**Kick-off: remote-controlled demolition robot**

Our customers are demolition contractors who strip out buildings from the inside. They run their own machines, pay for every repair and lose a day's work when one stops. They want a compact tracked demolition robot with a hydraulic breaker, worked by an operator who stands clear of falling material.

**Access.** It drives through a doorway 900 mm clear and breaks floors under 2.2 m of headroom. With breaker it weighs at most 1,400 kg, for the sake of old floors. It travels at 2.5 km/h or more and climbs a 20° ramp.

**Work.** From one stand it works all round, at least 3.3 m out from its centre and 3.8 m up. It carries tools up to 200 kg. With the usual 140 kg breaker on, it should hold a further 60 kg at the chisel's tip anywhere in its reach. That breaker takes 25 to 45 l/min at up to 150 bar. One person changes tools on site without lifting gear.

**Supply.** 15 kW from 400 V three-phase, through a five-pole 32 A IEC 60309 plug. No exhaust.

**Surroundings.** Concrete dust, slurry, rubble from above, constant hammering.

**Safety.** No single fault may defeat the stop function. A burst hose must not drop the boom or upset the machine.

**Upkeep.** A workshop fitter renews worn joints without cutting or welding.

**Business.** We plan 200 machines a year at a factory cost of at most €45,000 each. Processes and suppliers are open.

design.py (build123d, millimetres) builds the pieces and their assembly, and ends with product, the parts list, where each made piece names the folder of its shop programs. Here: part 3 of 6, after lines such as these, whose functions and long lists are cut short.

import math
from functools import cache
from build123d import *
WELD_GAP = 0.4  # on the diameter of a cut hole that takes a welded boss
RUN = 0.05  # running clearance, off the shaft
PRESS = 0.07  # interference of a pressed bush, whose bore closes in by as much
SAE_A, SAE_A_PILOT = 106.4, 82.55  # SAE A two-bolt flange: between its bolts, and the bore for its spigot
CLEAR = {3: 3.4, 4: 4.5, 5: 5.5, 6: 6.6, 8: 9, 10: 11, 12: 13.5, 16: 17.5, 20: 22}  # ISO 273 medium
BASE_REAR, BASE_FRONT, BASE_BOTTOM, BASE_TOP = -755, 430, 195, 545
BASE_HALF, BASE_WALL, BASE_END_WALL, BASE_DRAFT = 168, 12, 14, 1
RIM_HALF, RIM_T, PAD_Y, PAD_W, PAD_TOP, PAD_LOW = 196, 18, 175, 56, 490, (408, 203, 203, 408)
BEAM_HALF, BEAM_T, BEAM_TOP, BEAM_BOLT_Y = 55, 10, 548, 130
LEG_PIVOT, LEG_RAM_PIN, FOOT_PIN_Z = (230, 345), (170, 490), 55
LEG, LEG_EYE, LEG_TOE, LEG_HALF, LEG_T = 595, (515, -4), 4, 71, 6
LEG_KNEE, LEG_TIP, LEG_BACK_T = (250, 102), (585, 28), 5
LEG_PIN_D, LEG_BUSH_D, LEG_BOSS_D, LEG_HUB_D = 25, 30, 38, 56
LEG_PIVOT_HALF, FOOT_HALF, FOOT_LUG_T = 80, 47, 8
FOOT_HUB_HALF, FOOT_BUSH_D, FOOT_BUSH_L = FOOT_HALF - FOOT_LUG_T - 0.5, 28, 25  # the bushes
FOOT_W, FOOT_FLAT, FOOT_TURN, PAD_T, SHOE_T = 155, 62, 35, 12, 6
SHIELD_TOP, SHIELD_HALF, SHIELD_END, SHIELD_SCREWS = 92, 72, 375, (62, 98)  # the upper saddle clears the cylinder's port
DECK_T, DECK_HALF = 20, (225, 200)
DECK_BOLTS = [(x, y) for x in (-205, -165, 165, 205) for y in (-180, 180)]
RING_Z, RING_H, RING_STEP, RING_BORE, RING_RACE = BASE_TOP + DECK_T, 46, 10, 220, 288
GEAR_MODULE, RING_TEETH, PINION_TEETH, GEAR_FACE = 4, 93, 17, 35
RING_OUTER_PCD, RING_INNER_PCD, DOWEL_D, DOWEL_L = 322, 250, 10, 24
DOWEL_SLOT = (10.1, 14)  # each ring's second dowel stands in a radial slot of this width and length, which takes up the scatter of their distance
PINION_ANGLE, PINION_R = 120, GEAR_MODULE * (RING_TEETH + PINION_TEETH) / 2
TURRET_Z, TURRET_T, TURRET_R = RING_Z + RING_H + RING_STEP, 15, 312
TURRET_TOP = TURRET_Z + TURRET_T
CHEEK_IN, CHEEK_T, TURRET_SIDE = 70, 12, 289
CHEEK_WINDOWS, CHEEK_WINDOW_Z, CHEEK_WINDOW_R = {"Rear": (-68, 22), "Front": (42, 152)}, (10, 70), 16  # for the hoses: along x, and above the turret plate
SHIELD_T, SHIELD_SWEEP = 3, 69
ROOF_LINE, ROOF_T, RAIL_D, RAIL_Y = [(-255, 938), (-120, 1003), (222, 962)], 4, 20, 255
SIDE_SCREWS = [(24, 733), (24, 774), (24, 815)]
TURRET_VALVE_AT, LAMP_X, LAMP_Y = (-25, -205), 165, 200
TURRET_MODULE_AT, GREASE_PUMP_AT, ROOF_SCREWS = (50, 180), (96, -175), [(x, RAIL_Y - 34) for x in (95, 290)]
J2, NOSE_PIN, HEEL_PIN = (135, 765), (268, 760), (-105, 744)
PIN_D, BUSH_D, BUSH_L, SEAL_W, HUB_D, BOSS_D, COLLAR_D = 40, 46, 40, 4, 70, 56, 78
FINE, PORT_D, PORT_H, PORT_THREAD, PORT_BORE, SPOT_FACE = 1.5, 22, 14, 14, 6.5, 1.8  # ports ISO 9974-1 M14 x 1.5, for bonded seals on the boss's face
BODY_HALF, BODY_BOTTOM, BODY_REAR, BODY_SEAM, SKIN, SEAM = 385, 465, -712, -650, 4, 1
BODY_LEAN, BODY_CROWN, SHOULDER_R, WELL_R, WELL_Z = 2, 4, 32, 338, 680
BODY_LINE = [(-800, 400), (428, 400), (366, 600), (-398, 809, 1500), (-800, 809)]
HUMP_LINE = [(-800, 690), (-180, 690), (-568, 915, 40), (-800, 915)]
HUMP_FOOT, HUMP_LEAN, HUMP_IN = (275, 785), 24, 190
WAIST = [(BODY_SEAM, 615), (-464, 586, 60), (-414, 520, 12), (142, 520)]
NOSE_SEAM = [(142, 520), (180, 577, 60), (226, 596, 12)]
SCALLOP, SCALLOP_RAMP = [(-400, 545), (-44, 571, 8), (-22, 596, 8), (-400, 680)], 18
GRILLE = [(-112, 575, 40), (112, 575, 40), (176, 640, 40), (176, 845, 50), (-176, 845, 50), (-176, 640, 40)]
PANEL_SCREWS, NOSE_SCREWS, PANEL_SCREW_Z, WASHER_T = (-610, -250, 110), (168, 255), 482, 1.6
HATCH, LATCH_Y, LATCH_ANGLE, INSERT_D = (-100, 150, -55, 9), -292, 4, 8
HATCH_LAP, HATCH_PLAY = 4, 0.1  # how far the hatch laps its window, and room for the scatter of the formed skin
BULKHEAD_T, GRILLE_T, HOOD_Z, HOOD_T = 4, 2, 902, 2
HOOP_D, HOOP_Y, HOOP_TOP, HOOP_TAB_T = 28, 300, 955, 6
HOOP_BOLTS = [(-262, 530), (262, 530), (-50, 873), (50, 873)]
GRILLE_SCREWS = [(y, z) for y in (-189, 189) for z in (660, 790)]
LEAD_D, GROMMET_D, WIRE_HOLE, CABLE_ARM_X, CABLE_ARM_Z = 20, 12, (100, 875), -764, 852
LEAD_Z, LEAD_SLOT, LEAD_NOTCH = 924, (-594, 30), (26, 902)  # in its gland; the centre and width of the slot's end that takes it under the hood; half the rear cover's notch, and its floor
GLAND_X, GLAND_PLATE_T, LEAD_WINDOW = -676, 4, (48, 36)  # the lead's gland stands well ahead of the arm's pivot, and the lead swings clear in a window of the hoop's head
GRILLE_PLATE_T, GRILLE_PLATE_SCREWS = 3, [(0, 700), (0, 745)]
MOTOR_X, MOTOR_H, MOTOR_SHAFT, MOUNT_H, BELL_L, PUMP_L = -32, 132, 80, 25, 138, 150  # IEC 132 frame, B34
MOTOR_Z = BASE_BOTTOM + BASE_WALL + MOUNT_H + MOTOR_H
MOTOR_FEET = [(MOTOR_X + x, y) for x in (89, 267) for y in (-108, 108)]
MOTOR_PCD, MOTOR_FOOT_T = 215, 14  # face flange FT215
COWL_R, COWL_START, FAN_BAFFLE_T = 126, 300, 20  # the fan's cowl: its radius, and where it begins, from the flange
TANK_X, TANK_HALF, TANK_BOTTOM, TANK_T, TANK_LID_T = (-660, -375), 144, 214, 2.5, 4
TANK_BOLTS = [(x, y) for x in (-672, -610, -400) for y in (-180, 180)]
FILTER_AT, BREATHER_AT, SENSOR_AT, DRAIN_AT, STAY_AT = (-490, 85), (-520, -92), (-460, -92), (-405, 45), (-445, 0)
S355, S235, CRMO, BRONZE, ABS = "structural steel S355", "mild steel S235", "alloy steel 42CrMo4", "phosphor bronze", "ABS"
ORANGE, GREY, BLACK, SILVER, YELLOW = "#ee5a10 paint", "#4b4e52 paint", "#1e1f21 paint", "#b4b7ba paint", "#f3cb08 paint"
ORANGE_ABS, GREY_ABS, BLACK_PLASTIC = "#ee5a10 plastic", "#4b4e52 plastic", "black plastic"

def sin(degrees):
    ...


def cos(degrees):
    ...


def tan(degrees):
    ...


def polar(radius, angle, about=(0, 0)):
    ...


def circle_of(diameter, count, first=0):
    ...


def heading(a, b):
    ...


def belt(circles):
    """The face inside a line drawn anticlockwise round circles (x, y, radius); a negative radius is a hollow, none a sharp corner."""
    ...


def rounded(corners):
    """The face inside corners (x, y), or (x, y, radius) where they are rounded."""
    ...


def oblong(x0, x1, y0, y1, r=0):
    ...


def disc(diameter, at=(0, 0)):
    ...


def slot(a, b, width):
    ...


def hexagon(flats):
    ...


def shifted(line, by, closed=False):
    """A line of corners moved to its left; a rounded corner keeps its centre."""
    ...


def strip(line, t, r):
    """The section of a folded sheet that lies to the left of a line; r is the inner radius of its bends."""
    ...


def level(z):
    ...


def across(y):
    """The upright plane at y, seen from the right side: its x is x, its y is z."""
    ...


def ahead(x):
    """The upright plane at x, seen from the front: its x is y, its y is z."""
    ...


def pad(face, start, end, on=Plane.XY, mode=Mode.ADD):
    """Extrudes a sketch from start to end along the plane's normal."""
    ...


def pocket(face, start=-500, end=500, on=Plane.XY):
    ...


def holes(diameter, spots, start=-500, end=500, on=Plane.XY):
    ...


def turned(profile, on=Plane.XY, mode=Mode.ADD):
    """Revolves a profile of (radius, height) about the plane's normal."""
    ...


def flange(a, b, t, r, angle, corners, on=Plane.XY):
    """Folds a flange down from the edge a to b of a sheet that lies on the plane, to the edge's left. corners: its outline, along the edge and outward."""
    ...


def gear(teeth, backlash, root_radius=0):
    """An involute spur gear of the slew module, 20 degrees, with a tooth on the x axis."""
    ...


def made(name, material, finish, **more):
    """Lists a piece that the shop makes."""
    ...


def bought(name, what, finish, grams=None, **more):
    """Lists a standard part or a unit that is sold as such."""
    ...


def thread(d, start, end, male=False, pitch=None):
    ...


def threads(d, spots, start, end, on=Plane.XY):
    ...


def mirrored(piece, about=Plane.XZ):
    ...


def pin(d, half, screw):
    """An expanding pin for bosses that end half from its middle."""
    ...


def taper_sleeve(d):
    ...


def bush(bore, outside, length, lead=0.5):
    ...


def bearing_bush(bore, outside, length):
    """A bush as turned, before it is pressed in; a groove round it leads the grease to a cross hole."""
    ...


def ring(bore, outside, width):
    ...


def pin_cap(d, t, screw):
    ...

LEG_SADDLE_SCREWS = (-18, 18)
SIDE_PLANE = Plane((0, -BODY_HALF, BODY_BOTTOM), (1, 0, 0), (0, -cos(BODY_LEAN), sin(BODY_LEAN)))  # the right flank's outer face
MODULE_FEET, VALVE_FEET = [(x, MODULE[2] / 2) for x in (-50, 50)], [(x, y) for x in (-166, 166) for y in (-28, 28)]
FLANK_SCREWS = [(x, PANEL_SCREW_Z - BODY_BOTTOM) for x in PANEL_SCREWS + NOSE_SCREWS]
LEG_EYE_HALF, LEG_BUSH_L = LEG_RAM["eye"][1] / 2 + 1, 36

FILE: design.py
@made("Leg bush", BRONZE, "bronze")
def make_leg_bush():
    return bearing_bush(LEG_PIN_D, LEG_BUSH_D, LEG_BUSH_L)


@made("Leg pivot pin", CRMO, "steel")
def make_leg_pivot_pin():
    return pin(LEG_PIN_D, LEG_PIVOT_HALF, 8)


@made("Beam pin", CRMO, "steel")
def make_beam_pin():
    return pin(LEG_PIN_D, BEAM_HALF, 8)


@made("Foot pin", CRMO, "steel")
def make_foot_pin():
    return pin(LEG_PIN_D, FOOT_HALF, 8)


@bought("Leg taper sleeve", "slit taper sleeve 25 x 9 for an expanding pin", "zinc steel", 7)
def make_leg_taper_sleeve():
    return taper_sleeve(LEG_PIN_D)


@made("Leg pin cap", CRMO, "blackened steel")
def make_leg_pin_cap():
    return pin_cap(34, 6, 8)


def leg_half(s):
    """Half the leg's inner width, at s from its pivot."""
    return LEG_HALF - s * tan(LEG_TOE)


@made("Leg side", S355, GREY)
def make_leg_side():
    toed = lambda s, v, *r: ((s - LEG_T / 2 * sin(LEG_TOE)) / cos(LEG_TOE), v, *r)
    with BuildPart() as p:
        pad(belt([toed(0, 0, 48), toed(LEG, 0, 26), toed(*LEG_TIP), toed(*LEG_KNEE), toed(135, 110, -60)]), 0, LEG_T)
        holes(LEG_HUB_D + 0.7, [toed(0, 0)])
        holes(LEG_BOSS_D + 0.7, [toed(*LEG_EYE), toed(LEG, 0)])
    return p.part


LEG_BACK_L, LEG_CHAMFER = math.dist(LEG_KNEE, LEG_TIP), 22
LEG_BACK_RISE = LEG_CHAMFER * sin(45) + 8 * (1 - cos(45)) + 0.1


@made("Leg back", S355, GREY)
def make_leg_back():
    wide, narrow = (leg_half(s) + 1 - LEG_CHAMFER * cos(45) - 8 * sin(45) for s in (LEG_KNEE[0], LEG_TIP[0]))
    corners = [(4, -wide), (LEG_BACK_L - 4, -narrow), (LEG_BACK_L - 4, narrow), (4, wide)]
    edge = math.dist(*corners[:2])
    with BuildPart() as p:
        pad(rounded(corners), 0, LEG_BACK_T)
        for b, a in (corners[:2], corners[2:]):
            flange(a, b, LEG_BACK_T, 8, 45, [(0, 0), (edge, 0), (edge, LEG_CHAMFER), (0, LEG_CHAMFER)])
    return p.part


LEG_BELLY = [(58, -43), (350, -32.4)]


@made("Leg belly", S355, GREY)
def make_leg_belly():
    length, wide, narrow = math.dist(*LEG_BELLY), *(leg_half(s) - 0.06 for s, _ in LEG_BELLY)
    with BuildPart() as p:
        pad(rounded([(0, -wide), (length, -narrow), (length, narrow), (0, wide), (0, 42), (62, 30, 24), (62, -30, 24), (0, -42)]), 0, LEG_BACK_T)
    return p.part


@made("Leg pivot boss", S355, GREY)
def make_leg_pivot_boss():
    return bush(LEG_PIN_D, LEG_HUB_D, LEG_PIVOT_HALF - BEAM_HALF - 0.5, 1)


@made("Leg rod boss", S355, GREY)
def make_leg_rod_boss():
    return bush(LEG_PIN_D, LEG_BOSS_D, FOOT_HALF - LEG_EYE_HALF)


@made("Foot hub", S355, GREY)
def make_foot_hub():
    return bush(FOOT_BUSH_D, LEG_BOSS_D, 2 * FOOT_HUB_HALF)


@bought("Foot bush", "self-lubricating wrapped bush ISO 3547 25 x 28 x 25", "bronze", 24)
def make_foot_bush():
    return bush(LEG_PIN_D + PRESS, FOOT_BUSH_D + PRESS, FOOT_BUSH_L, 0.4)


@made("Leg shield", S355, GREY)
def make_leg_shield():
    t, start, length, flat = 3, 16, SHIELD_END - 16, 43
    chamfer_w, skirt = (SHIELD_HALF - flat - 4.5) / cos(45), [(length, 66, 8), (215, 66, 40), (0, 18)]
    top = Plane((SHIELD_TOP - t, 0, 0), (0, 0, 1), (1, 0, 0))  # along the cylinder
    with BuildPart() as p:
        pad(rounded([(start, -flat), (SHIELD_END, -flat), (SHIELD_END, flat), (start, flat), (start, 38), (start + 8, 38), (start + 8, 34), (start, 34), (start, -34), (start + 8, -34), (start + 8, -38), (start, -38)]), 0, t, top)
        for a, b, depths in (((start, flat), (SHIELD_END, flat), skirt), ((SHIELD_END, -flat), (start, -flat), [(length - x, *more) for x, *more in skirt[::-1]])):
            slope = flange(a, b, t, 4.5, 45, [(0, 0), (length, 0), (length, chamfer_w), (0, chamfer_w)], top)
            flange((0, chamfer_w), (length, chamfer_w), t, 4.5, 45, [(0, 0), (length, 0), *depths], slope)
        flange((start, -34), (start, 34), t, 4.5, 24, [(0, 0), (68, 0), (68, 70, 8), (0, 70, 8)], top)
        holes(CLEAR[6], [(c, y) for c in SHIELD_SCREWS for y in LEG_SADDLE_SCREWS], -1, t + 1, top)
    return p.part


SOLE = [(-FOOT_FLAT - FOOT_TURN, FOOT_TURN - FOOT_PIN_Z), (-FOOT_FLAT, -FOOT_PIN_Z), (FOOT_FLAT, -FOOT_PIN_Z), (FOOT_FLAT + FOOT_TURN, FOOT_TURN - FOOT_PIN_Z)]
SOLE_ENDS = [Plane((s * (FOOT_FLAT + FOOT_TURN), FOOT_TURN - FOOT_PIN_Z, 0), (-s, -1, 0), (s, -1, 0)) for s in (-1, 1)]
SOLE_SCREWS, SLEEVE_D, SLEEVE_L = [(14, -36), (14, 36)], 11, 14


@made("Foot shoe", S355, GREY)
def make_foot_shoe():
    with BuildPart() as p:
        pad(strip(shifted(SOLE, PAD_T), SHOE_T, 2.5 * SHOE_T), -FOOT_W / 2, FOOT_W / 2)
        for end in SOLE_ENDS:
            holes(6, SOLE_SCREWS, -PAD_T - SHOE_T - 1, 0, end)
    return p.part


@made("Foot pad", "rubber NR", "black rubber")
def make_foot_pad():
    with BuildPart() as p:
        pad(strip(SOLE, PAD_T, 3.5 * SHOE_T), -FOOT_W / 2, FOOT_W / 2)
        for end in SOLE_ENDS:
            holes(SLEEVE_D + 0.5, SOLE_SCREWS, -PAD_T - 1, 1, end)
    return p.part


@made("Pad sleeve", "steel C45", "zinc steel")
def make_pad_sleeve():
    grip = PAD_T - 1.5  # its collar squeezes the rubber, and the bolt clamps steel
    with BuildPart() as p:
        turned([(CLEAR[6] / 2, 0), (SLEEVE_D / 2, 0), (SLEEVE_D / 2, grip), (9, grip), (9, SLEEVE_L), (CLEAR[6] / 2, SLEEVE_L)])
    return p.part


@made("Foot lug", S355, GREY)
def make_foot_lug():
    low = PAD_T + SHOE_T - FOOT_PIN_Z
    with BuildPart() as p:
        pad(belt([(-40, low), (40, low), (0, 0, 24)]), 0, FOOT_LUG_T)
        holes(LEG_PIN_D, [(0, 0)])
    return p.part


# ---------------------------------------------------------------- slew and turret, about the slew axis

SLEW_RING = "four-point ball slewing ring 380 x 220 x 56, hardened external gear m4 z93, with lip seals and dowel holes"
RING_OUTER_BOLTS, RING_INNER_BOLTS = circle_of(RING_OUTER_PCD, 12, 15), circle_of(RING_INNER_PCD, 14)  # M12, class 10.9
RING_OUTER_DOWELS, RING_INNER_DOWELS = circle_of(RING_OUTER_PCD, 2), circle_of(RING_INNER_PCD, 2, 90)  # the inner pair sets the gears' centre distance
PINION_AT, SWIVEL_SCREWS = polar(PINION_R, PINION_ANGLE), circle_of(150, 4, 45)
SLEW_MOTOR_BOLTS = [polar(SAE_A / 2, PINION_ANGLE + a, PINION_AT) for a in (-90, 90)]
TURRET_VALVE_FEET = [(x, y) for x in (-68, 68) for y in (-30, 30)]
GREASE_PUMP_FEET = [(0, y) for y in (-48, 48)]
ACCESS_D, ACCESS_AT = 20, polar(RING_OUTER_PCD / 2, 138)  # slewing brings each screw of the outer ring under this hole, for a long key
GEAR_GUARD_R, PINION_GUARD_R, GUARD_GAP, PINION_GUARD_SWEEP = 215, 45, 12, 100  # outer radii; half the angle left open for the pinion, and half that of its guard


def dowel_slot(at):
    (wide, long), outward = DOWEL_SLOT, heading((0, 0), at)
    return slot(*(polar(s * (long - wide) / 2, outward, at) for s in (-1, 1)), wide)


@made("Slew deck", S355, GREY)
def make_slew_deck():
    with BuildPart() as p:
        pad(oblong(-DECK_HALF[0], DECK_HALF[0], -DECK_HALF[1], DECK_HALF[1], 20), 0, DECK_T)
        holes(122, [(0, 0)])
        holes(CLEAR[12], DECK_BOLTS)
        holes(12, RING_OUTER_BOLTS)
        holes(DOWEL_D, RING_OUTER_DOWELS[:1])
        pocket(dowel_slot(RING_OUTER_DOWELS[1]))
        holes(8, SWIVEL_SCREWS)
    return p.part


@bought("Slew ring outer", SLEW_RING, "steel", 13500)
def make_slew_ring_outer():
    with BuildPart() as p:
        pad(disc(GEAR_MODULE * (RING_TEETH - 2.5) - 4), 0, RING_H - GEAR_FACE)
        pad(Rot(0, 0, PINION_ANGLE) * gear(RING_TEETH, 0.2), RING_H - GEAR_FACE, RING_H)
        turned([(0, 0), (RING_RACE / 2, 0), (RING_RACE / 2, 22), (RING_RACE / 2 + 5, 28), (RING_RACE / 2, 34), (RING_RACE / 2, RING_H), (0, RING_H)], mode=Mode.SUBTRACT)
        holes(CLEAR[12], RING_OUTER_BOLTS)
        holes(20, RING_OUTER_BOLTS, RING_H - 12, RING_H)
        holes(DOWEL_D, RING_OUTER_DOWELS, 0, DOWEL_L / 2 + 2)
    return p.part


@bought("Slew ring inner", SLEW_RING, "steel", 9500, threads=threads(12, RING_INNER_BOLTS, RING_H + RING_STEP, RING_H + RING_STEP - 26))
def make_slew_ring_inner():
    race, top = RING_RACE / 2 - 0.1, RING_H + RING_STEP
    with BuildPart() as p:
        turned([(RING_BORE / 2, RING_STEP), (race, RING_STEP), (race, 22), (race + 5, 28), (race, 34), (race, top), (RING_BORE / 2, top)])
        holes(12, RING_INNER_BOLTS, top - 26, top)
        holes(DOWEL_D, RING_INNER_DOWELS, top - DOWEL_L / 2 - 2, top)
    return p.part


@bought("Dowel", "ISO2338 10x24", "steel")
def make_dowel():
    r = DOWEL_D / 2
    with BuildPart() as p:
        turned([(0, 0), (r - 1, 0), (r, 1), (r, DOWEL_L - 1), (r - 1, DOWEL_L), (0, DOWEL_L)])
    return p.part


PINION_FACE, PINION_BACKLASH, PINION_RECESS = GEAR_FACE + 2, 0.3, (35, 7)
PINION_BORE, SPLINE_D, SPLINE_W, SHAFT_SPLINE_W = 28, 34, 7.05, 6.9  # splines ISO 14 6 x 28 x 34, centred on the bore; 7 wide, H11 in the hardened hub and d10 on the shaft
PINION_Z = RING_Z + RING_H - GEAR_FACE - 1


def keyed(d, key):
    return disc(d) + oblong(0, key[1], -key[0] / 2, key[0] / 2)


def splines(bore, outside, width):
    return disc(bore) + [Rot(0, 0, a) * oblong(-outside, outside, -width / 2, width / 2) & disc(outside) for a in (0, 60, 120)]


@made("Slew pinion", CRMO, "steel")
def make_slew_pinion():
    with BuildPart() as p:
        pad(gear(PINION_TEETH, PINION_BACKLASH, 2), 0, PINION_FACE)
        pocket(splines(PINION_BORE, SPLINE_D, SPLINE_W))
        holes(PINION_RECESS[0], [(0, 0)], 0, PINION_RECESS[1])  # for the retaining cap
    return p.part


SLEW_MOTOR = ("orbital slew motor 160 cm3, 490 Nm, on taper roller bearings for 20 kN across its shaft, with cross-port relief valves at 190 bar "
              "and a spring-applied brake of 550 Nm, which its own shuttle valve releases")
SLEW_SHAFT_L = TURRET_TOP - PINION_Z


@bought("Slew motor", SLEW_MOTOR, BLACK, 11500)
def make_slew_motor():
    spigot = (SAE_A_PILOT - RUN) / 2
    with BuildPart() as p:
        pad(belt([(0, -53, 13), (0, 0, 47), (0, 53, 13), (0, 0, 47)]), 0, 14)
        turned([(0, -7), (spigot - 1, -7), (spigot, -6), (spigot, 14), (38, 16), (38, 60), (0, 60)])
        pad(oblong(-42, 42, -40, 40, 16), 60, 150)
        turned([(0, 150), (42, 150), (42, 200), (37, 205), (0, 205)])  # brake
        pad(oblong(-70, -40, -30, 30, 4), 70, 130)  # relief and shuttle valves
        holes(CLEAR[12], circle_of(SAE_A, 2, 90), -1, 15)
        holes(40.2, [(0, 0)], -8, 50)
    return p.part


@bought("Slew motor shaft", SLEW_MOTOR, "steel", 900, threads=[thread(8, (0, 0, PINION_RECESS[1] + 0.5 - SLEW_SHAFT_L), (0, 0, 25 - SLEW_SHAFT_L))])
def make_slew_motor_shaft():
    with BuildPart() as p:
        pad(disc(40), PINION_FACE - SLEW_SHAFT_L, 49.9)
        pad(splines(PINION_BORE - 0.02, SPLINE_D - 0.4, SHAFT_SPLINE_W), PINION_RECESS[1] + 0.5 - SLEW_SHAFT_L, PINION_FACE - SLEW_SHAFT_L)
        holes(8, [(0, 0)], -SLEW_SHAFT_L, 25 - SLEW_SHAFT_L)
    return p.part


SWIVEL, SWIVEL_D, SWIVEL_FLATS = "four-way hydraulic swivel with six-way slip ring 10 A, 250 bar", 96, 84


def swivel_spindle(play):
    return disc(SWIVEL_D + play) & oblong(-60, 60, -(SWIVEL_FLATS + play) / 2, (SWIVEL_FLATS + play) / 2)


@bought("Swivel housing", SWIVEL, BLACK, 4500)
def make_swivel_housing():
    with BuildPart() as p:
        turned([(0, -56), (60, -56), (60, 0), (86, 0), (86, 10), (60, 10), (60, 48), (35.1, 48), (35.1, -30), (42.1, -30), (42.1, -40), (0, -40)])
        holes(CLEAR[8], SWIVEL_SCREWS)
    return p.part


@bought("Swivel spindle", SWIVEL, "steel", 4000)
def make_swivel_spindle():
    with BuildPart() as p:
        pad(disc(84), -39.9, -30.1)
        pad(disc(70), -30.1, 48.1)
        pad(swivel_spindle(0), 48.1, 122)
        turned([(0, 122), (25, 122), (25, 152), (21, 156), (0, 156)])
    return p.part


@made("Turret plate", S355, GREY)
def make_turret_plate():
    with BuildPart() as p:
        pad(disc(2 * TURRET_R) & oblong(-400, 222, -400, 400), 0, TURRET_T)
        pocket(swivel_spindle(1))
        holes(SAE_A_PILOT, [PINION_AT])
        holes(DOWEL_D, RING_INNER_DOWELS[:1])
        pocket(dowel_slot(RING_INNER_DOWELS[1]))
        holes(12, SLEW_MOTOR_BOLTS)
        holes(ACCESS_D, [ACCESS_AT])
        holes(CLEAR[12], RING_INNER_BOLTS)
        holes(8, [(TURRET_VALVE_AT[0] + x, TURRET_VALVE_AT[1] + y) for x, y in TURRET_VALVE_FEET] + [(GREASE_PUMP_AT[0] + x, GREASE_PUMP_AT[1] + y) for x, y in GREASE_PUMP_FEET])
        holes(CLEAR[6], [(TURRET_MODULE_AT[0] + x, TURRET_MODULE_AT[1] + y) for x, y in MODULE_FEET])
    return p.part


@bought("Access plug", "screw plug DIN 908 M20 x 1.5", "zinc steel", 42, threads=[thread(ACCESS_D, (0, 0, 0), (0, 0, -14), True, FINE)])
def make_access_plug():
    with BuildPart() as p:
        turned([(0, -14), (ACCESS_D / 2, -14), (ACCESS_D / 2, 0), (12.5, 0), (12.5, 4), (0, 4)])
        pocket(hexagon(10), -3.5, 4)
    return p.part


def guard_hoop(outer, first, sweep, low):
    """A rolled strip that hangs from the turret plate, and keeps rubble and fingers out of the slew gear."""
    with BuildPart() as p:
        revolve(Plane.XZ.rotated((0, 0, first)) * oblong(outer - SHIELD_T, outer, low, TURRET_Z), Axis.Z, sweep)
    return p.part


@made("Gear guard", S235, GREY)
def make_gear_guard():
    return guard_hoop(GEAR_GUARD_R, PINION_ANGLE + GUARD_GAP, 360 - 2 * GUARD_GAP, RING_Z + 3)


@made("Pinion guard", S235, GREY)
def make_pinion_guard():
    return guard_hoop(PINION_GUARD_R, PINION_ANGLE - PINION_GUARD_SWEEP, 2 * PINION_GUARD_SWEEP, PINION_Z)  # it passes over the deck's bolts


def cheek_window(which, more):
    (start, end), (low, high) = CHEEK_WINDOWS[which], CHEEK_WINDOW_Z
    return oblong(start - more, end + more, TURRET_TOP + low - more, TURRET_TOP + high + more, CHEEK_WINDOW_R + more)


@made("Turret cheek", S355, ORANGE)
def make_turret_cheek():
    with BuildPart() as p:
        pad(belt([(-195, TURRET_TOP), (216, TURRET_TOP), (240, 686, -24), (*NOSE_PIN, 47), (*J2, 56), (10, 905, -125), (*HEEL_PIN, 50), (-185, 672, 10)]), 0, CHEEK_T)
        holes(BOSS_D + WELD_GAP, [HEEL_PIN, J2, NOSE_PIN])
        for which in CHEEK_WINDOWS:
            pocket(cheek_window(which, 0))
    return p.part


def cheek_grommet(which):
    """It keeps the hoses off the window's cut edge"""
    with BuildPart() as p:
        pad(cheek_window(which, 3) - cheek_window(which, -2), -2, CHEEK_T + 2)
        pocket(cheek_window(which, 4) - cheek_window(which, 0), 0, CHEEK_T)
    return p.part


@bought("Rear cheek grommet", "rubber grommet strip for 12 mm plate, oil-resistant, 270 long", "black rubber", 14, material="rubber NBR")
def make_rear_cheek_grommet():
    return cheek_grommet("Rear")


@bought("Front cheek grommet", "rubber grommet strip for 12 mm plate, oil-resistant, 310 long", "black rubber", 16, material="rubber NBR")
def make_front_cheek_grommet():
    return cheek_grommet("Front")


@made("Turret tie", S355, ORANGE)
def make_turret_tie():
    with BuildPart() as p:
        pad(oblong(-CHEEK_IN, CHEEK_IN, TURRET_TOP, TURRET_TOP + 20), 0, CHEEK_T)  # low, so that cylinder 2's hose has room to bend over it
    return p.part


def shell(outer, low, high):
    """A sheet rolled round the back of the turret."""
    revolve(Plane.XZ.rotated((0, 0, 180 - SHIELD_SWEEP)) * oblong(outer - SHIELD_T, outer, low, high), Axis.Z, 2 * SHIELD_SWEEP)


def radial_cut(angle, corners):
    """Cuts square through the shield; the corners lie on the plane that touches it, at an angle from the rear."""
    loft([Rot(0, 0, 180 + angle) * (ahead(f * TURRET_R) * rounded([(f * y, z) for y, z in corners])) for f in (0.8, 1.1)], ruled=True, mode=Mode.SUBTRACT)


@made("Turret skirt", S235, BLACK)
def make_turret_skirt():
    with BuildPart() as p:
        shell(TURRET_R - SHIELD_T - 0.3, TURRET_TOP, 790)
    return p.part


@made("Turret shield", S235, GREY)
def make_turret_shield():
    with BuildPart() as p:
        shell(TURRET_R, 724, 922)
        for s in (-1, 1):
            radial_cut(s * 50, [(0, 922), (s * 120, 888), (s * 120, 930), (0, 930)])
            radial_cut(s * 50, [(s * 120, 724), (-s * 140, 772), (-s * 140, 700), (s * 120, 700)])
        radial_cut(0, [(-160, 700), (160, 700), (160, 772), (-160, 772)])
        radial_cut(0, [(-135, 925), (-66, 862), (66, 862), (135, 925)])  # clears cylinder 1
    return p.part


SPARE_HOLES, SHIELD_END_X = [(-84, 809), (-84, 849)], 0.95 - TURRET_R * cos(SHIELD_SWEEP)


@made("Shield side", S235, GREY)
def make_shield_side():
    with BuildPart() as p:
        pad(rounded([(SHIELD_END_X, 726), (45, 703, 6), (45, 849, 6), (SHIELD_END_X, 890)]), 0, SHIELD_T)
        holes(CLEAR[6], SIDE_SCREWS)
        holes(16, SPARE_HOLES)
    return p.part


# The plugs close the holes for the sockets of optional tools
@bought("Blanking plug", "blanking plug M16 x 1", "zinc steel", 25, threads=[thread(16, (0, 0, 0), (0, 0, -5), True, 1)])
def make_blanking_plug():
    with BuildPart() as p:
        turned([(0, -5), (8, -5), (8, 0), (13, 0), (13, 3), (10, 4), (9, 7), (0, 8)])
    return p.part


def roof_at(x, below=0):
    line = shifted(ROOF_LINE, -below)
    a, b = line[:2] if x < line[1][0] else line[1:]
    return a[1] + (b[1] - a[1]) * (x - a[0]) / (b[0] - a[0])


POST_T, POST_X, SHELF_Z = 10, (60, 82), 818


@made("Roof post", S235, GREY)
def make_roof_post():
    with BuildPart() as p:
        pad(rounded([(30, TURRET_TOP), (POST_X[1], TURRET_TOP), *[(x, roof_at(x)) for x in POST_X[::-1]], (POST_X[0], 835, 10), (8, 835, 6), (8, 715, 6), (30, 700, 10)]), 0, POST_T)
        holes(6, SIDE_SCREWS)
    return p.part


RAIL_X, RAIL_R = (-240, 205), 2 * RAIL_D


def rail_path():
    """The right guard rail's centre line."""
    top = shifted(ROOF_LINE, -RAIL_D / 2)[1]
    back, front = RAIL_X
    return [(back, -160, TURRET_TOP), (back, -160, roof_at(back, RAIL_D / 2)), (top[0], -RAIL_Y, top[1]), (front, -RAIL_Y, roof_at(front, RAIL_D / 2)),
            (front, -RAIL_Y, 800), (front, 50 - RAIL_Y, 745), (front, 50 - RAIL_Y, TURRET_TOP)]


def bent_tube(path, d, wall, radius):
    with BuildPart() as p:
        with BuildLine() as line:
            FilletPolyline(*path, radius=radius)
        sweep(Plane(path[0], z_dir=Vector(path[1]) - Vector(path[0])) * (disc(d) - disc(d - 2 * wall)), line.wire())
    return p.part


@made("Right rail", S235, GREY)
def make_right_rail():
    return bent_tube(rail_path(), RAIL_D, 2, RAIL_R)


@made("Left rail", S235, GREY)
def make_left_rail():
    return bent_tube([(x, -y, z) for x, y, z in rail_path()], RAIL_D, 2, RAIL_R)


ROOF_SLOPE = heading(*ROOF_LINE[1:])
ROOF_FACE = Plane((ROOF_LINE[1][0], 0, ROOF_LINE[1][1]), (cos(ROOF_SLOPE), 0, sin(ROOF_SLOPE)), (-sin(ROOF_SLOPE), 0, cos(ROOF_SLOPE)))  # the long panel's underside


@made("Roof tab", S235, GREY)
def make_roof_tab():
    edge = RAIL_Y - RAIL_D / 2 - ROOF_SCREWS[0][1]
    with BuildPart() as p:
        pad(belt([(0, 0, 16), (16, edge), (-16, edge)]), 0, RAIL_D / 2)
        holes(8, [(0, 0)])
    return p.part

@made("Right roof", S235, GREY)
def make_right_roof():
    length = math.dist(*ROOF_LINE[:2])
    back = Plane((ROOF_LINE[0][0], 0, ROOF_LINE[0][1]), (cos(a := heading(*ROOF_LINE[:2])), 0, sin(a)), (-sin(a), 0, cos(a)))
    with BuildPart() as p:
        pad(strip(ROOF_LINE, ROOF_T, 6), 140, TURRET_SIDE + 1, Plane.XZ)
        pocket(rounded([(-1, -185), (length - 12, -TURRET_SIDE - 1), (-1, -TURRET_SIDE - 10)]), -1, ROOF_T + 1, back)
        holes(CLEAR[8], [(x, -y) for x, y in ROOF_SCREWS], -1, ROOF_T + 1, ROOF_FACE)
    return p.part


@made("Left roof", S235, GREY)
def make_left_roof():
    return mirrored(make_right_roof())


@made("Lamp shelf", S235, GREY)
def make_lamp_shelf():
    edge = TURRET_SIDE - POST_T
    with BuildPart() as p:
        pad(rounded([(POST_X[0], edge), (POST_X[0], edge - 24), (135, edge - 40, 20), (135, LAMP_Y - 24, 8), (RAIL_X[1] - RAIL_D / 2, LAMP_Y - 24, 8), (RAIL_X[1] - RAIL_D / 2, RAIL_Y + 8), (110, edge)]), 0, 6)
        holes(CLEAR[8], [(LAMP_X, LAMP_Y)])
    return p.part


LAMP = "LED work lamp 24 V 18 W, IP67"


@bought("Work lamp", LAMP, BLACK, 550, threads=[thread(8, (0, 0, 0), (0, 0, 12))])
def make_work_lamp():
    with BuildPart() as p:
        pad(oblong(-14, 14, -16, 16, 4), 0, 32)
        pad(oblong(-45, 45, 28, 116, 18), -8, 32, Plane.YZ)
        extrude([level(z) * oblong(-38 + abs(z - 70) / 3, 0, -34, 34, 8) for z in range(38, 108, 11)], 5, dir=(0, 0, 1))
        holes(8, [(0, 0)], 0, 12)
    return p.part


@bought("Lamp lens", LAMP, "clear", 40)
def make_lamp_lens():
    with BuildPart() as p:
        pad(oblong(-38, 38, 35, 109, 14), 32, 36, Plane.YZ)
    return p.part


VALVE_SECTIONS, VALVE_L, VALVE_PORT = range(48, 300, 44), 308, (15, 57)


def valve_stack():
    """Proportional sections stacked along z, a solenoid at each end of each spool, the work ports toward y."""
    pad(oblong(-32, 32, -45, 45, 4), 0, VALVE_L)
    for z in VALVE_SECTIONS:
        pocket(oblong(-40, 40, -50, 50) - oblong(-30, 30, -43, 43), z - 23, z - 21)
        extrude([Plane.YZ * disc(30, (y, z)) for y in (-20, 20)], 58, both=True)
        extrude([Plane.XZ * disc(20, (x, z)) for x in (-VALVE_PORT[0], VALVE_PORT[0])], -VALVE_PORT[1])


@bought("Turret valve", "six-section load-sensing proportional valve, 24 V, with load-holding checks, port relief valves at 280 bar and two pressure sensors; "
        "its tool section is limited to 150 bar and 45 l/min", "#2b2d30 steel", 15000)
def make_turret_valve():
    with BuildPart() as p:
        valve_stack()
        pad(oblong(-78, 78, -45, 45, 6), 0, 8)
        holes(CLEAR[8], TURRET_VALVE_FEET, 0, 8)
    return p.part


@bought("Grease pump", "automatic breaker grease pump 24 V with 400 g cartridge", BLACK, 2600)
def make_grease_pump():
    with BuildPart() as p:
        pad(oblong(-30, 30, -58, 58, 6), 0, 6)
        pad(oblong(-36, 36, -36, 36, 8), 6, 60)
        turned([(0, 60), (30, 60), (30, 160), (24, 168), (0, 168)])
        holes(CLEAR[8], GREASE_PUMP_FEET)
    return p.part


# ---------------------------------------------------------------- covers

def creases(part):
    """The sharp edges of a half body, except those on its middle plane, its back and its underside."""
    found = []
    for edge in part.edges():
        at, box = edge @ 0.5, edge.bounding_box()
        normals = [face.normal_at(at) for face in part.faces() if any(edge.is_same(e) for e in face.edges())]
        if box.min.Y < -1 and box.max.X > -750 and normals[0].get_angle(normals[1]) > 3 and all(n.Z > -0.9 for n in normals):
            found.append(edge)
    return found


@cache
def wedge_body(inset):
    corner = Plane((312, -BODY_HALF, BODY_BOTTOM), z_dir=(0.76, -0.6, 0.25))
    with BuildPart() as p:
        extrude(Plane.XZ * rounded(shifted(BODY_LINE, inset / cos(BODY_CROWN), closed=True)), BODY_HALF + 5, taper=BODY_CROWN)
        for face in (SIDE_PLANE, corner):
            split(bisect_by=face.offset(-inset), keep=Keep.BOTTOM)
        fillet(creases(p.part), SHOULDER_R - inset)
    return p.part


@cache
def hump_body(inset):
    flank = Plane((0, -HUMP_FOOT[0], HUMP_FOOT[1]), z_dir=(0, -cos(HUMP_LEAN), sin(HUMP_LEAN)))
    with BuildPart() as p:
        extrude(Plane.XZ * rounded(shifted(HUMP_LINE, inset / cos(BODY_CROWN), closed=True)), HUMP_FOOT[0] + 50, taper=BODY_CROWN)
        split(bisect_by=flank.offset(-inset), keep=Keep.BOTTOM)
        split(bisect_by=level(740), keep=Keep.TOP)
        fillet(creases(p.part), 18 - inset)
    return p.part


@cache
def hull(inset):
    """The right half of the body's skin as a solid, moved in by inset."""
    floor = Plane(SIDE_PLANE.location * Pos(SCALLOP[0][0], -BODY_BOTTOM, 0) * Rot(0, 1.2, 0) * Pos(-SCALLOP[0][0], 0, 0))
    with BuildPart() as p:
        add([wedge_body(inset), hump_body(inset)])
        extrude(floor.offset(-inset) * rounded(shifted(SCALLOP, -inset * tan(SCALLOP_RAMP / 2), closed=True)), 10, dir=floor.z_dir, taper=SCALLOP_RAMP - 90, mode=Mode.SUBTRACT)
    return p.part


BODY_SLOPE = 180 - heading(*BODY_LINE[2:4])
WELL_FACE = Plane((0, 0, WELL_Z), (cos(BODY_SLOPE), 0, -sin(BODY_SLOPE)), (sin(BODY_SLOPE), 0, cos(BODY_SLOPE)))  # the well and the seam are cut square to the slope
SEAM_ON_SLOPE = WELL_FACE.to_local_coords(Vector(NOSE_SEAM[-1][0], 0, NOSE_SEAM[-1][1])).X


def nose_region(gap):
    """All that lies ahead of the nose's seam, in side view."""
    line = [(152, BODY_BOTTOM - 15), *NOSE_SEAM, polar(100, 90 - BODY_SLOPE, NOSE_SEAM[-1])]
    return rounded([*shifted(line, gap), (450, line[-1][1]), (450, line[0][1])])


def waist_region():
    """All that lies under the orange cover's rear edge, in side view."""
    return rounded([(BODY_SEAM - 20, WAIST[0][1] + 3), *WAIST[1:3], (WAIST[2][0] + 60, WAIST[2][1]), (WAIST[2][0] + 60, 400), (BODY_SEAM - 20, 400)])


def base_notch():
    return oblong(-RIM_HALF - 5, RIM_HALF + 5, 400, BASE_TOP + 6, 10)


@cache
def side_cover():
    with BuildPart() as p:
        add(hull(0))
        add(hull(SKIN), mode=Mode.SUBTRACT)
        pad(oblong(BODY_SEAM, 400, -400, -HUMP_IN), WAIST[-1][1], 1000, mode=Mode.INTERSECT)
        holes(2 * WELL_R, [(0, 0)], -40, 100, WELL_FACE)
        pocket(waist_region(), on=Plane.XZ)
        pocket(nose_region(0), on=Plane.XZ)
    return p.part


@made("Right cover", ABS, ORANGE_ABS)
def make_right_cover():
    with BuildPart() as p:
        add(side_cover())
        pocket(switch_window(), -WINDOW_DEPTH, 10, Plane(WINDOW_FRAME))
        holes(INSERT_D, [(0, 0)], -10, 1, Plane(LATCH))
    return p.part


@made("Left cover", ABS, ORANGE_ABS)
def make_left_cover():
    return mirrored(side_cover())


# The hatch over the main switch lies on the right cover's arched ledge; its frame stands at the latch
*LEDGE_CORNER, LEDGE_ARCH = BODY_LINE[3]
LEDGE_R = LEDGE_ARCH + LATCH_Y * tan(BODY_CROWN)
LEDGE_CENTRE = Pos(LEDGE_CORNER[0] - LEDGE_ARCH * tan(BODY_SLOPE / 2), LATCH_Y, LEDGE_CORNER[1] - LEDGE_ARCH)
WINDOW_FRAME, WINDOW_DEPTH = LEDGE_CENTRE * Rot(0, LATCH_ANGLE, 0) * Pos(0, 0, LEDGE_R), 16
LATCH = WINDOW_FRAME * Rot(BODY_CROWN, 0, 0)


def switch_window():
    """It is cut square to the ledge, and leaves a tab for the latch."""
    r = 8
    rear, front, outer, inner = HATCH[0] + HATCH_LAP + r, HATCH[1] - 22, HATCH[2] + HATCH_LAP + r, HATCH[3] - HATCH_LAP - r
    corners = [(rear, outer, r), (front, outer, r), (front, inner, r), (20, inner, r), (0, 0, -10), (-20, inner, r), (rear, inner, r)]
    return belt(corners)


@made("Switch hatch", ABS, ORANGE_ABS)
def make_switch_hatch():
    radius = LEDGE_R / cos(BODY_CROWN)
    arch, (rear, front) = Axis((0, 0, -radius), (0, 1, 0)), (math.degrees(x / radius) for x in HATCH[:2])
    with BuildPart() as p:
        revolve((Plane.YZ * oblong(*HATCH[2:], 0, SKIN)).rotate(arch, rear), arch, front - rear)
        fillet(p.edges().filter_by(lambda e: e.length < SKIN + 0.1), 10)
        holes(CLEAR[6], [(0, 0)])
    return p.part


@bought("Hatch latch", "wing screw M6 x 12 with a flat plastic grip", BLACK_PLASTIC, 12, threads=[thread(6, (0, 0, 0), (0, 0, -12), True)])
def make_hatch_latch():
    with BuildPart() as p:
        turned([(0, -12), (3, -12), (3, 0), (8, 0), (8, 3), (0, 3)])
        pad(oblong(-24, 24, -6, 6, 3), 2, 10)
    return p.part


@bought("Hatch insert", "flanged knurled insert M6 x 8, pressed in from behind", "brass", 4, threads=[thread(6, (0, 0, 0), (0, 0, -8))])
def make_hatch_insert():
    with BuildPart() as p:
        turned([(3, -8), (6.5, -8), (6.5, -SKIN), (INSERT_D / 2 + 0.02, -SKIN), (INSERT_D / 2 + 0.02, 0), (3, 0)])
    return p.part


def on_flank(line):
    return [(x, (z - BODY_BOTTOM) / cos(BODY_LEAN), *r) for x, z, *r in line]


@made("Side panel", ABS, GREY_ABS)
def make_side_panel():
    top = shifted(WAIST, -SEAM)
    with BuildPart() as p:
        pad(rounded(on_flank([(BODY_SEAM, BODY_BOTTOM), (151 - SEAM, BODY_BOTTOM), (top[-1][0] - SEAM, top[-1][1]), *top[2:0:-1], (BODY_SEAM, top[0][1])])), 0, SKIN)
        holes(CLEAR[6], FLANK_SCREWS[:len(PANEL_SCREWS)])
    return p.part


@bought("Washer M10", "large plain washer 10.5 x 30 x 2.5", "zinc steel", 12)
def make_washer_m10():
    return ring(10.5, 30, 2.5)


@bought("Washer M6", "ISO7089 M6", "blackened steel")
def make_washer_m6():
    return ring(6.4, 12, WASHER_T)


@made("Cover strip", ABS, GREY_ABS)
def make_cover_strip():
    line = [(BODY_SEAM + 12, WAIST[0][1] - 2), WAIST[1], (*WAIST[2][:2], 30), (WAIST[3][0] - 16, WAIST[3][1])]
    with BuildPart() as p:
        pad(rounded(on_flank(shifted(line, 16) + shifted(line, -18)[::-1])), 0, SKIN)
    return p.part


@made("Nose cover", ABS, GREY_ABS)
def make_nose_cover():
    with BuildPart() as p:
        add(wedge_body(0))
        add(wedge_body(SKIN), mode=Mode.SUBTRACT)
        pad(nose_region(-SEAM), -500, 500, Plane.XZ, Mode.INTERSECT)
        split(bisect_by=level(BODY_BOTTOM), keep=Keep.TOP)
        holes(2 * WELL_R, [(0, 0)], -40, 100, WELL_FACE)
        holes(CLEAR[6], FLANK_SCREWS[len(PANEL_SCREWS):], -10, 1, SIDE_PLANE)
        pocket(base_notch(), 300, 500, Plane.YZ)
        mirror(about=Plane.XZ)
    return p.part


TAIL_LINE = [(-387, 400), (387, 400), (374, 785, 34), (272, 792, 20), (216, 926, 50), (-216, 926, 50), (-272, 792, 20), (-374, 785, 34)]


@cache
def tail_body(inset, length=BODY_SEAM - SEAM - BODY_REAR):
    """The rear cover's skin as a solid, moved in by inset."""
    start = BODY_REAR + length
    grown = (start - BODY_SEAM + SEAM) * tan(3)
    with BuildPart() as p:
        extrude(ahead(start) * rounded(shifted(TAIL_LINE, inset / cos(3) - grown, closed=True)), inset - length, taper=3)
        fillet(p.faces().sort_by(Axis.X)[0].edges().filter_by(lambda e: e.center().Z > 420), 16 - inset)
    return p.part


def lead_notch():
    half, low = LEAD_NOTCH
    return oblong(-half, half, low, low + 50, 8)


def lead_slot(more):
    """It is open at the hood's rear edge, so that the hood goes on and lifts off over the wired lead."""
    end, width = LEAD_SLOT
    return slot((BODY_SEAM, 0), (end, 0), width + 2 * more)


@made("Rear cover", ABS, GREY_ABS)
def make_rear_cover():
    with BuildPart() as p:
        add(tail_body(0))
        add(tail_body(SKIN), mode=Mode.SUBTRACT)
        split(bisect_by=level(BODY_BOTTOM), keep=Keep.TOP)
        rear = ahead(BODY_REAR)
        pocket(base_notch(), -1, 10, rear)
        pocket(rounded(GRILLE), -1, 10, rear)
        holes(CLEAR[8], HOOP_BOLTS, -1, 10, rear)
        holes(CLEAR[6], GRILLE_SCREWS, -1, 10, rear)
        holes(GROMMET_D, [WIRE_HOLE], -1, 10, rear)
        pocket(lead_notch(), -1, 100, rear)
    return p.part


@made("Grille", S235, BLACK)
def make_grille():
    field, badge = rounded(shifted(GRILLE, 4, closed=True)), oblong(-52, 52, 660, 785)
    spots = [(y + 14 * (row % 2), 590 + 14 * row) for row in range(18) for y in range(-168, 169, 28)]
    spots = [(y, z) for y, z in spots if all(field.is_inside((y + dy, z + dz)) for dy in (-11, 11) for dz in (-4, 4)) and not badge.is_inside((y, z))]
    with BuildPart() as p:
        pad(rounded(shifted(GRILLE, -11, closed=True)), 0, GRILLE_T)
        for y, z in GRILLE_SCREWS:
            pad(slot((y, z), (0.9 * y, z), 22), 0, GRILLE_T)
        extrude([Pos(y, z) * slot((-7, 0), (7, 0), 9) for y, z in spots], GRILLE_T, mode=Mode.SUBTRACT)
        holes(CLEAR[6], GRILLE_SCREWS + GRILLE_PLATE_SCREWS)
    return p.part


@made("Grille plate", S235, GREY)
def make_grille_plate():
    with BuildPart() as p:
        pad(rounded([(-48, 781, 8), (-48, 664, 36), (48, 664, 36), (48, 781, 8)]), 0, GRILLE_PLATE_T)
        holes(CLEAR[6], GRILLE_PLATE_SCREWS)
    return p.part


BULKHEAD_X, BULKHEAD_FOOT = BODY_REAR + SKIN, BASE_TOP + TANK_LID_T
HOOD_TOP_SCREWS, STOP_AT = [(-625, -120), (-625, 120)], (-626, -68)


@made("Bulkhead", S235, GREY)
def make_bulkhead():
    t, r, back = BULKHEAD_T, BULKHEAD_T, -ahead(BULKHEAD_X + BULKHEAD_T)
    top, low, wide = HOOD_Z - t - r, BULKHEAD_FOOT + t + r, RIM_HALF
    half = [(wide, low), (wide, low + 6), (wide + 6, low + 6), (wide + 6, 470, 6), (352, 470, 10), (346, 758, 14), (250, 766, 30), (198, top - 6, 20), (160, top - 6, 3), (160, top)]
    on_back = lambda y, z: tuple(back.to_local_coords(Vector(BULKHEAD_X + t, y, z)))[:2]
    with BuildPart() as p:
        pad(rounded(half + [(-y, *more) for y, *more in half[::-1]]), 0, t, ahead(BULKHEAD_X))
        flange(on_back(160, top), on_back(-160, top), t, r, 90, [(0, 0), (320, 0), (320, 102, 10), (0, 102, 10)], back)
        flange(on_back(-wide, low), on_back(wide, low), t, r, 90, [(0, 0), (2 * wide, 0), (2 * wide, 44, 6), (0, 44, 6)], back)
        pocket(rounded([(y * 0.94, min(max(z, 590), 838), c) for y, z, c in GRILLE]), -1, t, ahead(BULKHEAD_X))
        holes(CLEAR[8], HOOP_BOLTS, -1, t, ahead(BULKHEAD_X))
        holes(CLEAR[6], GRILLE_SCREWS, -1, t, ahead(BULKHEAD_X))
        holes(GROMMET_D, [WIRE_HOLE], -1, t, ahead(BULKHEAD_X))
        pocket(lead_slot(6), HOOD_Z - t, HOOD_Z)
        holes(CLEAR[6], HOOD_TOP_SCREWS, HOOD_Z - t, HOOD_Z)
        holes(42, [STOP_AT], HOOD_Z - t, HOOD_Z)
        holes(CLEAR[8], TANK_BOLTS[:2], BULKHEAD_FOOT, BULKHEAD_FOOT + t)
    return p.part


@made("Gland plate", S235, GREY)
def make_gland_plate():
    """It is welded to the bulkhead's top, in the rear cover's notch."""
    half = LEAD_NOTCH[0] - 2
    with BuildPart() as p:
        pad(belt([(-half, HOOD_Z), (half, HOOD_Z), (0, LEAD_Z, half)]), 0, GLAND_PLATE_T)
        holes(32.5, [(0, LEAD_Z)])
    return p.part


GUSSET_T, GUSSET_FOOT, GUSSET_TOP = 6, (-650, -596), 850


@made("Right gusset", S235, GREY)
def make_right_gusset():
    """It is welded to the bulkhead, and leads a pull on the mains lead or the hoop into the base's rim."""
    t, back, (heel, toe) = GUSSET_T, BULKHEAD_X + BULKHEAD_T, GUSSET_FOOT
    low, outer = BULKHEAD_FOOT + 2 * t, across(-RIM_HALF)
    with BuildPart() as p:
        pad(rounded([(back, low + 6), (heel, low + 6), (heel, low), (toe, low), (toe, low + 24, 10), (back + 14, GUSSET_TOP, 6), (back, GUSSET_TOP)]), 0, t, outer)
        flange((toe, low), (heel, low), t, t, 90, [(0, 0), (toe - heel, 0), (toe - heel, 26, 6), (0, 26, 6)], outer)
        holes(CLEAR[8], TANK_BOLTS[2:3], BULKHEAD_FOOT, BULKHEAD_FOOT + t)
    return p.part


@made("Left gusset", S235, GREY)
def make_left_gusset():
    return mirrored(make_right_gusset())


@bought("Grommet", "rubber grommet for a 12 mm hole in an 8 mm wall, which grips a 6 mm cable", "black rubber", 2, material="rubber EPDM")
def make_grommet():
    r, grip = GROMMET_D / 2, SKIN + BULKHEAD_T
    with BuildPart() as p:
        turned([(r - 1, -2), (r + 3, -2), (r + 3, 0), (r, 0), (r, grip), (r + 3, grip), (r + 3, grip + 2), (r - 1, grip + 2), (r - 3, grip / 2)])
    return p.part


HOOD_SLOPE, HOOD_KNEE = 180 - heading(*HUMP_LINE[1:3]), shifted(HUMP_LINE, HUMP_LINE[2][1] - HOOD_Z, closed=True)[2][:2]
HOOD_FACE = Plane((HOOD_KNEE[0], 0, HOOD_Z), (cos(HOOD_SLOPE), 0, -sin(HOOD_SLOPE)), (sin(HOOD_SLOPE), 0, cos(HOOD_SLOPE)))  # the slope's underside
STAY_SCREW, STAY_STUD, STAY_T = (STAY_AT[0] + 26 - HOOD_KNEE[0]) / cos(HOOD_SLOPE), (STAY_AT[0] - 26, 0), 4


@made("Hood", S235, "#2e3033 paint")
def make_hood():
    half = HUMP_IN + 10
    with BuildPart() as p:
        pad(strip([(BODY_SEAM, HOOD_Z), HOOD_KNEE, polar(320, -HOOD_SLOPE, HOOD_KNEE)], HOOD_T, 10), -half, half, Plane.XZ)
        for s in (-1, 1):
            pocket(oblong(205, 330, s * (HUMP_IN - 2), s * (half + 1)), -1, 3, HOOD_FACE)
        pocket(disc(2 * 300, (574, 0)), -1, 3, HOOD_FACE)  # clears the turret
        extrude([HOOD_FACE * slot((s, y * 22), (s, y * 165), 11) for s in range(34, 220, 20) for y in (-1, 1)], 3, both=True, mode=Mode.SUBTRACT)
        holes(CLEAR[6], [(STAY_SCREW, 0)], -1, 3, HOOD_FACE)
        holes(CLEAR[6], HOOD_TOP_SCREWS, HOOD_Z, HOOD_Z + 3)
        holes(22.3, [STOP_AT], HOOD_Z, HOOD_Z + 3)
        pocket(lead_slot(0), HOOD_Z, HOOD_Z + 3)
    return p.part


@bought("Lead grommet", "rubber grommet strip for 2 mm sheet, 160 long, open at both ends", "black rubber", 5, material="rubber EPDM")
def make_lead_grommet():
    with BuildPart() as p:
        pad(lead_slot(3) - lead_slot(-2), -2, HOOD_T + 2)
        split(bisect_by=ahead(BODY_SEAM), keep=Keep.TOP)
        pocket(lead_slot(4) - lead_slot(0), 0, HOOD_T)
    return p.part


@made("Hood stay", S235, GREY)
def make_hood_stay():
    x, low = STAY_AT[0], BULKHEAD_FOOT
    knee = (x, HOOD_Z - (x - HOOD_KNEE[0]) * tan(HOOD_SLOPE))
    with BuildPart() as p:
        pad(strip([polar(50, -HOOD_SLOPE, knee), knee, (x, low + STAY_T), (x - 42, low + STAY_T)], STAY_T, STAY_T), -20, 20, Plane.XZ)
        holes(CLEAR[8], [STAY_STUD], low, low + 5)
        holes(CLEAR[6], [(STAY_SCREW, 0)], -5, 0, HOOD_FACE)
    return p.part


PANEL_NECK = [thread(22, (0, 0, 0), (0, 0, -16), True, FINE)]


@bought("Stop button", "emergency stop button 22 mm, two positive-opening NC contacts 24 V 6 A, one for each channel", "#c0281e plastic", 50, threads=PANEL_NECK)
def make_stop_button():
    with BuildPart() as p:
        turned([(0, -40), (11, -40), (11, 0), (15, 0), (15, 6), (10, 8), (10, 13), (20, 14), (20, 20), (12, 25), (0, 26)])
    return p.part


HOOP_X = BODY_REAR - HOOP_TAB_T - HOOP_D / 2
HOOP_PATH = [(HOOP_X, -HOOP_Y, BODY_BOTTOM), (HOOP_X, 18 - HOOP_Y, HOOP_TOP), (HOOP_X, HOOP_Y - 18, HOOP_TOP), (HOOP_X, HOOP_Y, BODY_BOTTOM)]
HOOP_R, HOOP_WALL = 110, 2.5


@made("Hoop", S235, "#8b8e90 paint")
def make_hoop():
    return bent_tube(HOOP_PATH, HOOP_D, HOOP_WALL, HOOP_R)


@bought("Tube plug", "ribbed plug for tube 28 x 2.5", BLACK_PLASTIC, 5, material="LDPE")
def make_tube_plug():
    bore = HOOP_D / 2 - HOOP_WALL + 0.04
    with BuildPart() as p:
        turned([(0, -4), (HOOP_D / 2, -4, 2), (HOOP_D / 2, 0), (bore, 0), (bore, 11), (bore - 1, 12), (0, 12)])
    return p.part


@made("Hoop foot", S235, GREY)
def make_hoop_foot():
    with BuildPart() as p:
        pad(oblong(-20, HOOP_Y - HOOP_BOLTS[1][0] + 6, -35, 35, 8), 0, HOOP_TAB_T)
        holes(CLEAR[8], [(0, 0)])
    return p.part


def lead_window(more):
    wide, high = LEAD_WINDOW
    return slot(((high - wide) / 2, LEAD_Z), ((wide - high) / 2, LEAD_Z), high + 2 * more)


@made("Hoop head", S355, GREY)
def make_hoop_head():
    with BuildPart() as p:
        pad(rounded([(-66, 858, 8), (66, 858, 8), (66, 890, 8), (36, HOOP_TOP + 6, 8), (-36, HOOP_TOP + 6, 8), (-66, 890, 8)]), 0, HOOP_TAB_T)
        holes(CLEAR[8], HOOP_BOLTS[2:])
        pocket(lead_window(0))
    return p.part


@bought("Window grommet", "oblong rubber grommet for a 48 x 36 slot in 6 mm plate", "black rubber", 5, material="rubber EPDM")
def make_window_grommet():
    with BuildPart() as p:
        pad(lead_window(3) - lead_window(-2), -2, HOOP_TAB_T + 2)
        pocket(lead_window(4) - lead_window(0), 0, HOOP_TAB_T)
    return p.part


CABLE_LUG_T, CABLE_HUB_L, CABLE_ARM_TOP, CABLE_HUB_SEAT = 12, 38, 48, 26
CABLE_CLAMP_L, CABLE_CLAMP_AXIS = 52, LEAD_D / 2 + 3
CABLE_CLAMP_AT, CABLE_CLAMP_TILT = (-366, 20), 25


@made("Cable arm lug", S355, GREY)
def make_cable_arm_lug():
    reach = BODY_REAR - HOOP_TAB_T - CABLE_ARM_X
    with BuildPart() as p:
        pad(belt([(0, 0, 22), (reach, -30), (reach, 30)]), 0, CABLE_LUG_T)
        holes(12, [(0, 0)])
    return p.part


@made("Cable arm hub", S235, BLACK)
def make_cable_arm_hub():
    with BuildPart() as p:
        add(bush(12.5, 24, CABLE_HUB_L))
        holes(19, [(0, 0)], CABLE_HUB_SEAT, CABLE_HUB_L)  # sinks its screw's head under the mains lead
    return p.part


@bought("Friction washer", "NYLON M12", "black plastic")
def make_friction_washer():
    return ring(13, 24, 2.5)


@made("Cable arm blade", S235, BLACK)
def make_cable_arm_blade():
    seat = [(*polar(along, CABLE_CLAMP_TILT, CABLE_CLAMP_AT), r) for along, r in ((30, 20), (-20, 6))]
    with BuildPart() as p:
        pad(rounded([(8, 3, 4), (8, CABLE_HUB_L - 3, 4), (-92, CABLE_ARM_TOP, 80), (-240, CABLE_ARM_TOP, 60), *seat, (-380, -14, 6), (-312, -8, 20), (-200, 26, 80), (-100, 26, 80)]), 0, 4)
        pocket(slot((-360, 0), (-325, 7), 9))
    return p.part


@made("Cable arm tie", S235, BLACK)
def make_cable_arm_tie():
    with BuildPart() as p:
        pad(oblong(-26, 26, -18, 18, 4), 0, 4)
        holes(CLEAR[8], [(0, 0)])
    return p.part


@bought("Cable clamp", "cable clamp with M8 stud, for 20 mm cable", BLACK_PLASTIC, 90, threads=[thread(8, (0, 0, 0), (0, 0, -11), True)])
def make_cable_clamp():
    with BuildPart() as p:
        pad(oblong(-CABLE_CLAMP_L / 2, CABLE_CLAMP_L / 2, -16, 16, 4), 0, LEAD_D + 6)
        extrude([level(LEAD_D + 6) * Pos(x, 0) * hexagon(10) for x in (-14, 14)], 18, dir=(0, 0, 1))
        holes(LEAD_D + 1, [(0, CABLE_CLAMP_AXIS)], on=Plane.YZ)
        pad(disc(8), -11, 0)
    return p.part


@bought("Status lamp", "LED status lamp 24 V 2 W with M8 stud", "#d8452c plastic", 80, threads=[thread(8, (0, 0, 0), (0, 0, -11), True)])
def make_status_lamp():
    with BuildPart() as p:
        turned([(0, -11), (4, -11), (4, 0), (38, 0), (38, 10), (32, 26, 6), (0, 26)])
    return p.part


@bought("Mains plug", "IEC 60309 plug 32 A 400 V, five poles", "#c0281e plastic", 330)
def make_mains_plug():
    with BuildPart() as p:
        turned([(0, 0), (16, 0), (18, -24), (28, -40), (33, -92), (38, -94), (38, -102), (29, -104), (29, -148), (26, -148), (26, -108), (0, -108)])
    return p.part


# ---------------------------------------------------------------- power pack: z along the motor's axis toward the pump, y up

MOTOR, PUMP = "three-phase motor 15 kW 400 V 27 A 2900 rpm, IEC 132 B34", "load-sensing axial piston pump 18 cm3, 250 bar, with power limiter, SAE A"
MOTOR_BOLTS, PUMP_BOLTS = circle_of(MOTOR_PCD, 4, 45), circle_of(SAE_A, 2)
MOTOR_PADS = [(y, MOTOR_X - x) for x, y in MOTOR_FEET]
MOTOR_SOLE = Plane((0, -MOTOR_H, 0), (1, 0, 0), (0, -1, 0))
MOTOR_KEY, PUMP_KEY, COUPLING_GAP = (10, 22), (5, 11.5), 18
PUMP_INLET = Plane((40, 0, PUMP_L - 34), (0, 0, -1), (1, 0, 0))
INLET_SCREWS = [(x, y) for x in (-13.1, 13.1) for y in (-26.2, 26.2)]  # flange ISO 6162-1 DN25


@bought("Motor stator", MOTOR, "#3d5a78 paint", 48000, threads=threads(12, MOTOR_BOLTS, 0, -14))
def make_motor_stator():
    with BuildPart() as p:
        turned([(19.1, 4), (90, 4), (90, 0), (125, 0), (125, -14), (92, -14), (112, -45), (112, -COWL_START), (COWL_R, -COWL_START), (COWL_R, -365, 20), (100, -385), (0, -385),
                (0, -340), (19.1, -340), (19.1, -280), (66, -280), (66, -70), (19.1, -70)])
        extrude([level(-295) * Rot(0, 0, a) * oblong(105, 126, -2, 2) for a in range(-30, 211, 15)], 240, dir=(0, 0, 1))  # cooling ribs
        for s in (-1, 1):
            pad(rounded([(s * 126, -MOTOR_H), (s * 126, MOTOR_FOOT_T - MOTOR_H), (s * 90, MOTOR_FOOT_T - MOTOR_H), (s * 84, -70), (s * 60, -90), (s * 76, -MOTOR_H)]), -287, -69)
        pad(oblong(-50, 50, 105, 165, 8), -290, -190)  # terminal box
        holes(12, MOTOR_BOLTS, -14, 0)
        holes(12, MOTOR_PADS, -MOTOR_FOOT_T, 0, MOTOR_SOLE)
    return p.part


@made("Fan baffle", "foam", "black rubber")
def make_fan_baffle():
    """A collar of closed-cell NBR on the cowl. It fills the base's section and gives as the motor sways, so that the fan can't draw back its own warm air."""
    squeeze, top, low = 1, BASE_TOP - MOTOR_Z, -MOTOR_H - MOUNT_H
    wide = BASE_HALF - BASE_WALL + squeeze
    narrow = wide - (top - low) * tan(BASE_DRAFT)
    with BuildPart() as p:
        pad(rounded([(-narrow, low - squeeze, 7), (narrow, low - squeeze, 7), (wide, top + squeeze), (-wide, top + squeeze)]), 0, FAN_BAFFLE_T)
        holes(2 * COWL_R + 0.2, [(0, 0)])
    return p.part


@bought("Motor rotor", MOTOR, "steel", 17000)
def make_motor_rotor():
    with BuildPart() as p:
        turned([(0, 8), (19, 8), (19, -70.1), (65.5, -70.1), (65.5, -279.9), (19, -279.9), (19, -339), (0, -339)])
        pad(keyed(38, MOTOR_KEY), 8, MOTOR_SHAFT)
    return p.part


@bought("Shaft coupling", "jaw coupling size 28 with clamp hubs, keyed bores 38 and 19", "steel", 1100)
def make_shaft_coupling():
    with BuildPart() as p:
        turned([(0, -36), (33, -36), (33, -2), (30, 0), (30, 16), (33, 18), (33, 50), (0, 50)])
        pocket(keyed(38, MOTOR_KEY), -40, 0)
        pocket(keyed(19, PUMP_KEY), COUPLING_GAP, 60)
    return p.part


@bought("Bell housing", "bell housing 250 x 138 for SAE A pumps", "aluminium", 2100, threads=threads(10, PUMP_BOLTS, BELL_L, BELL_L - 14))
def make_bell_housing():
    with BuildPart() as p:
        turned([(90.1, 0), (125, 0), (125, 14), (94, 14), (72, BELL_L), (41.3, BELL_L), (41.3, BELL_L - 14), (67, BELL_L - 14), (88, 8), (90.1, 8)])
        holes(CLEAR[12], MOTOR_BOLTS, 0, 14)
        holes(10, PUMP_BOLTS, BELL_L - 14, BELL_L)
    return p.part
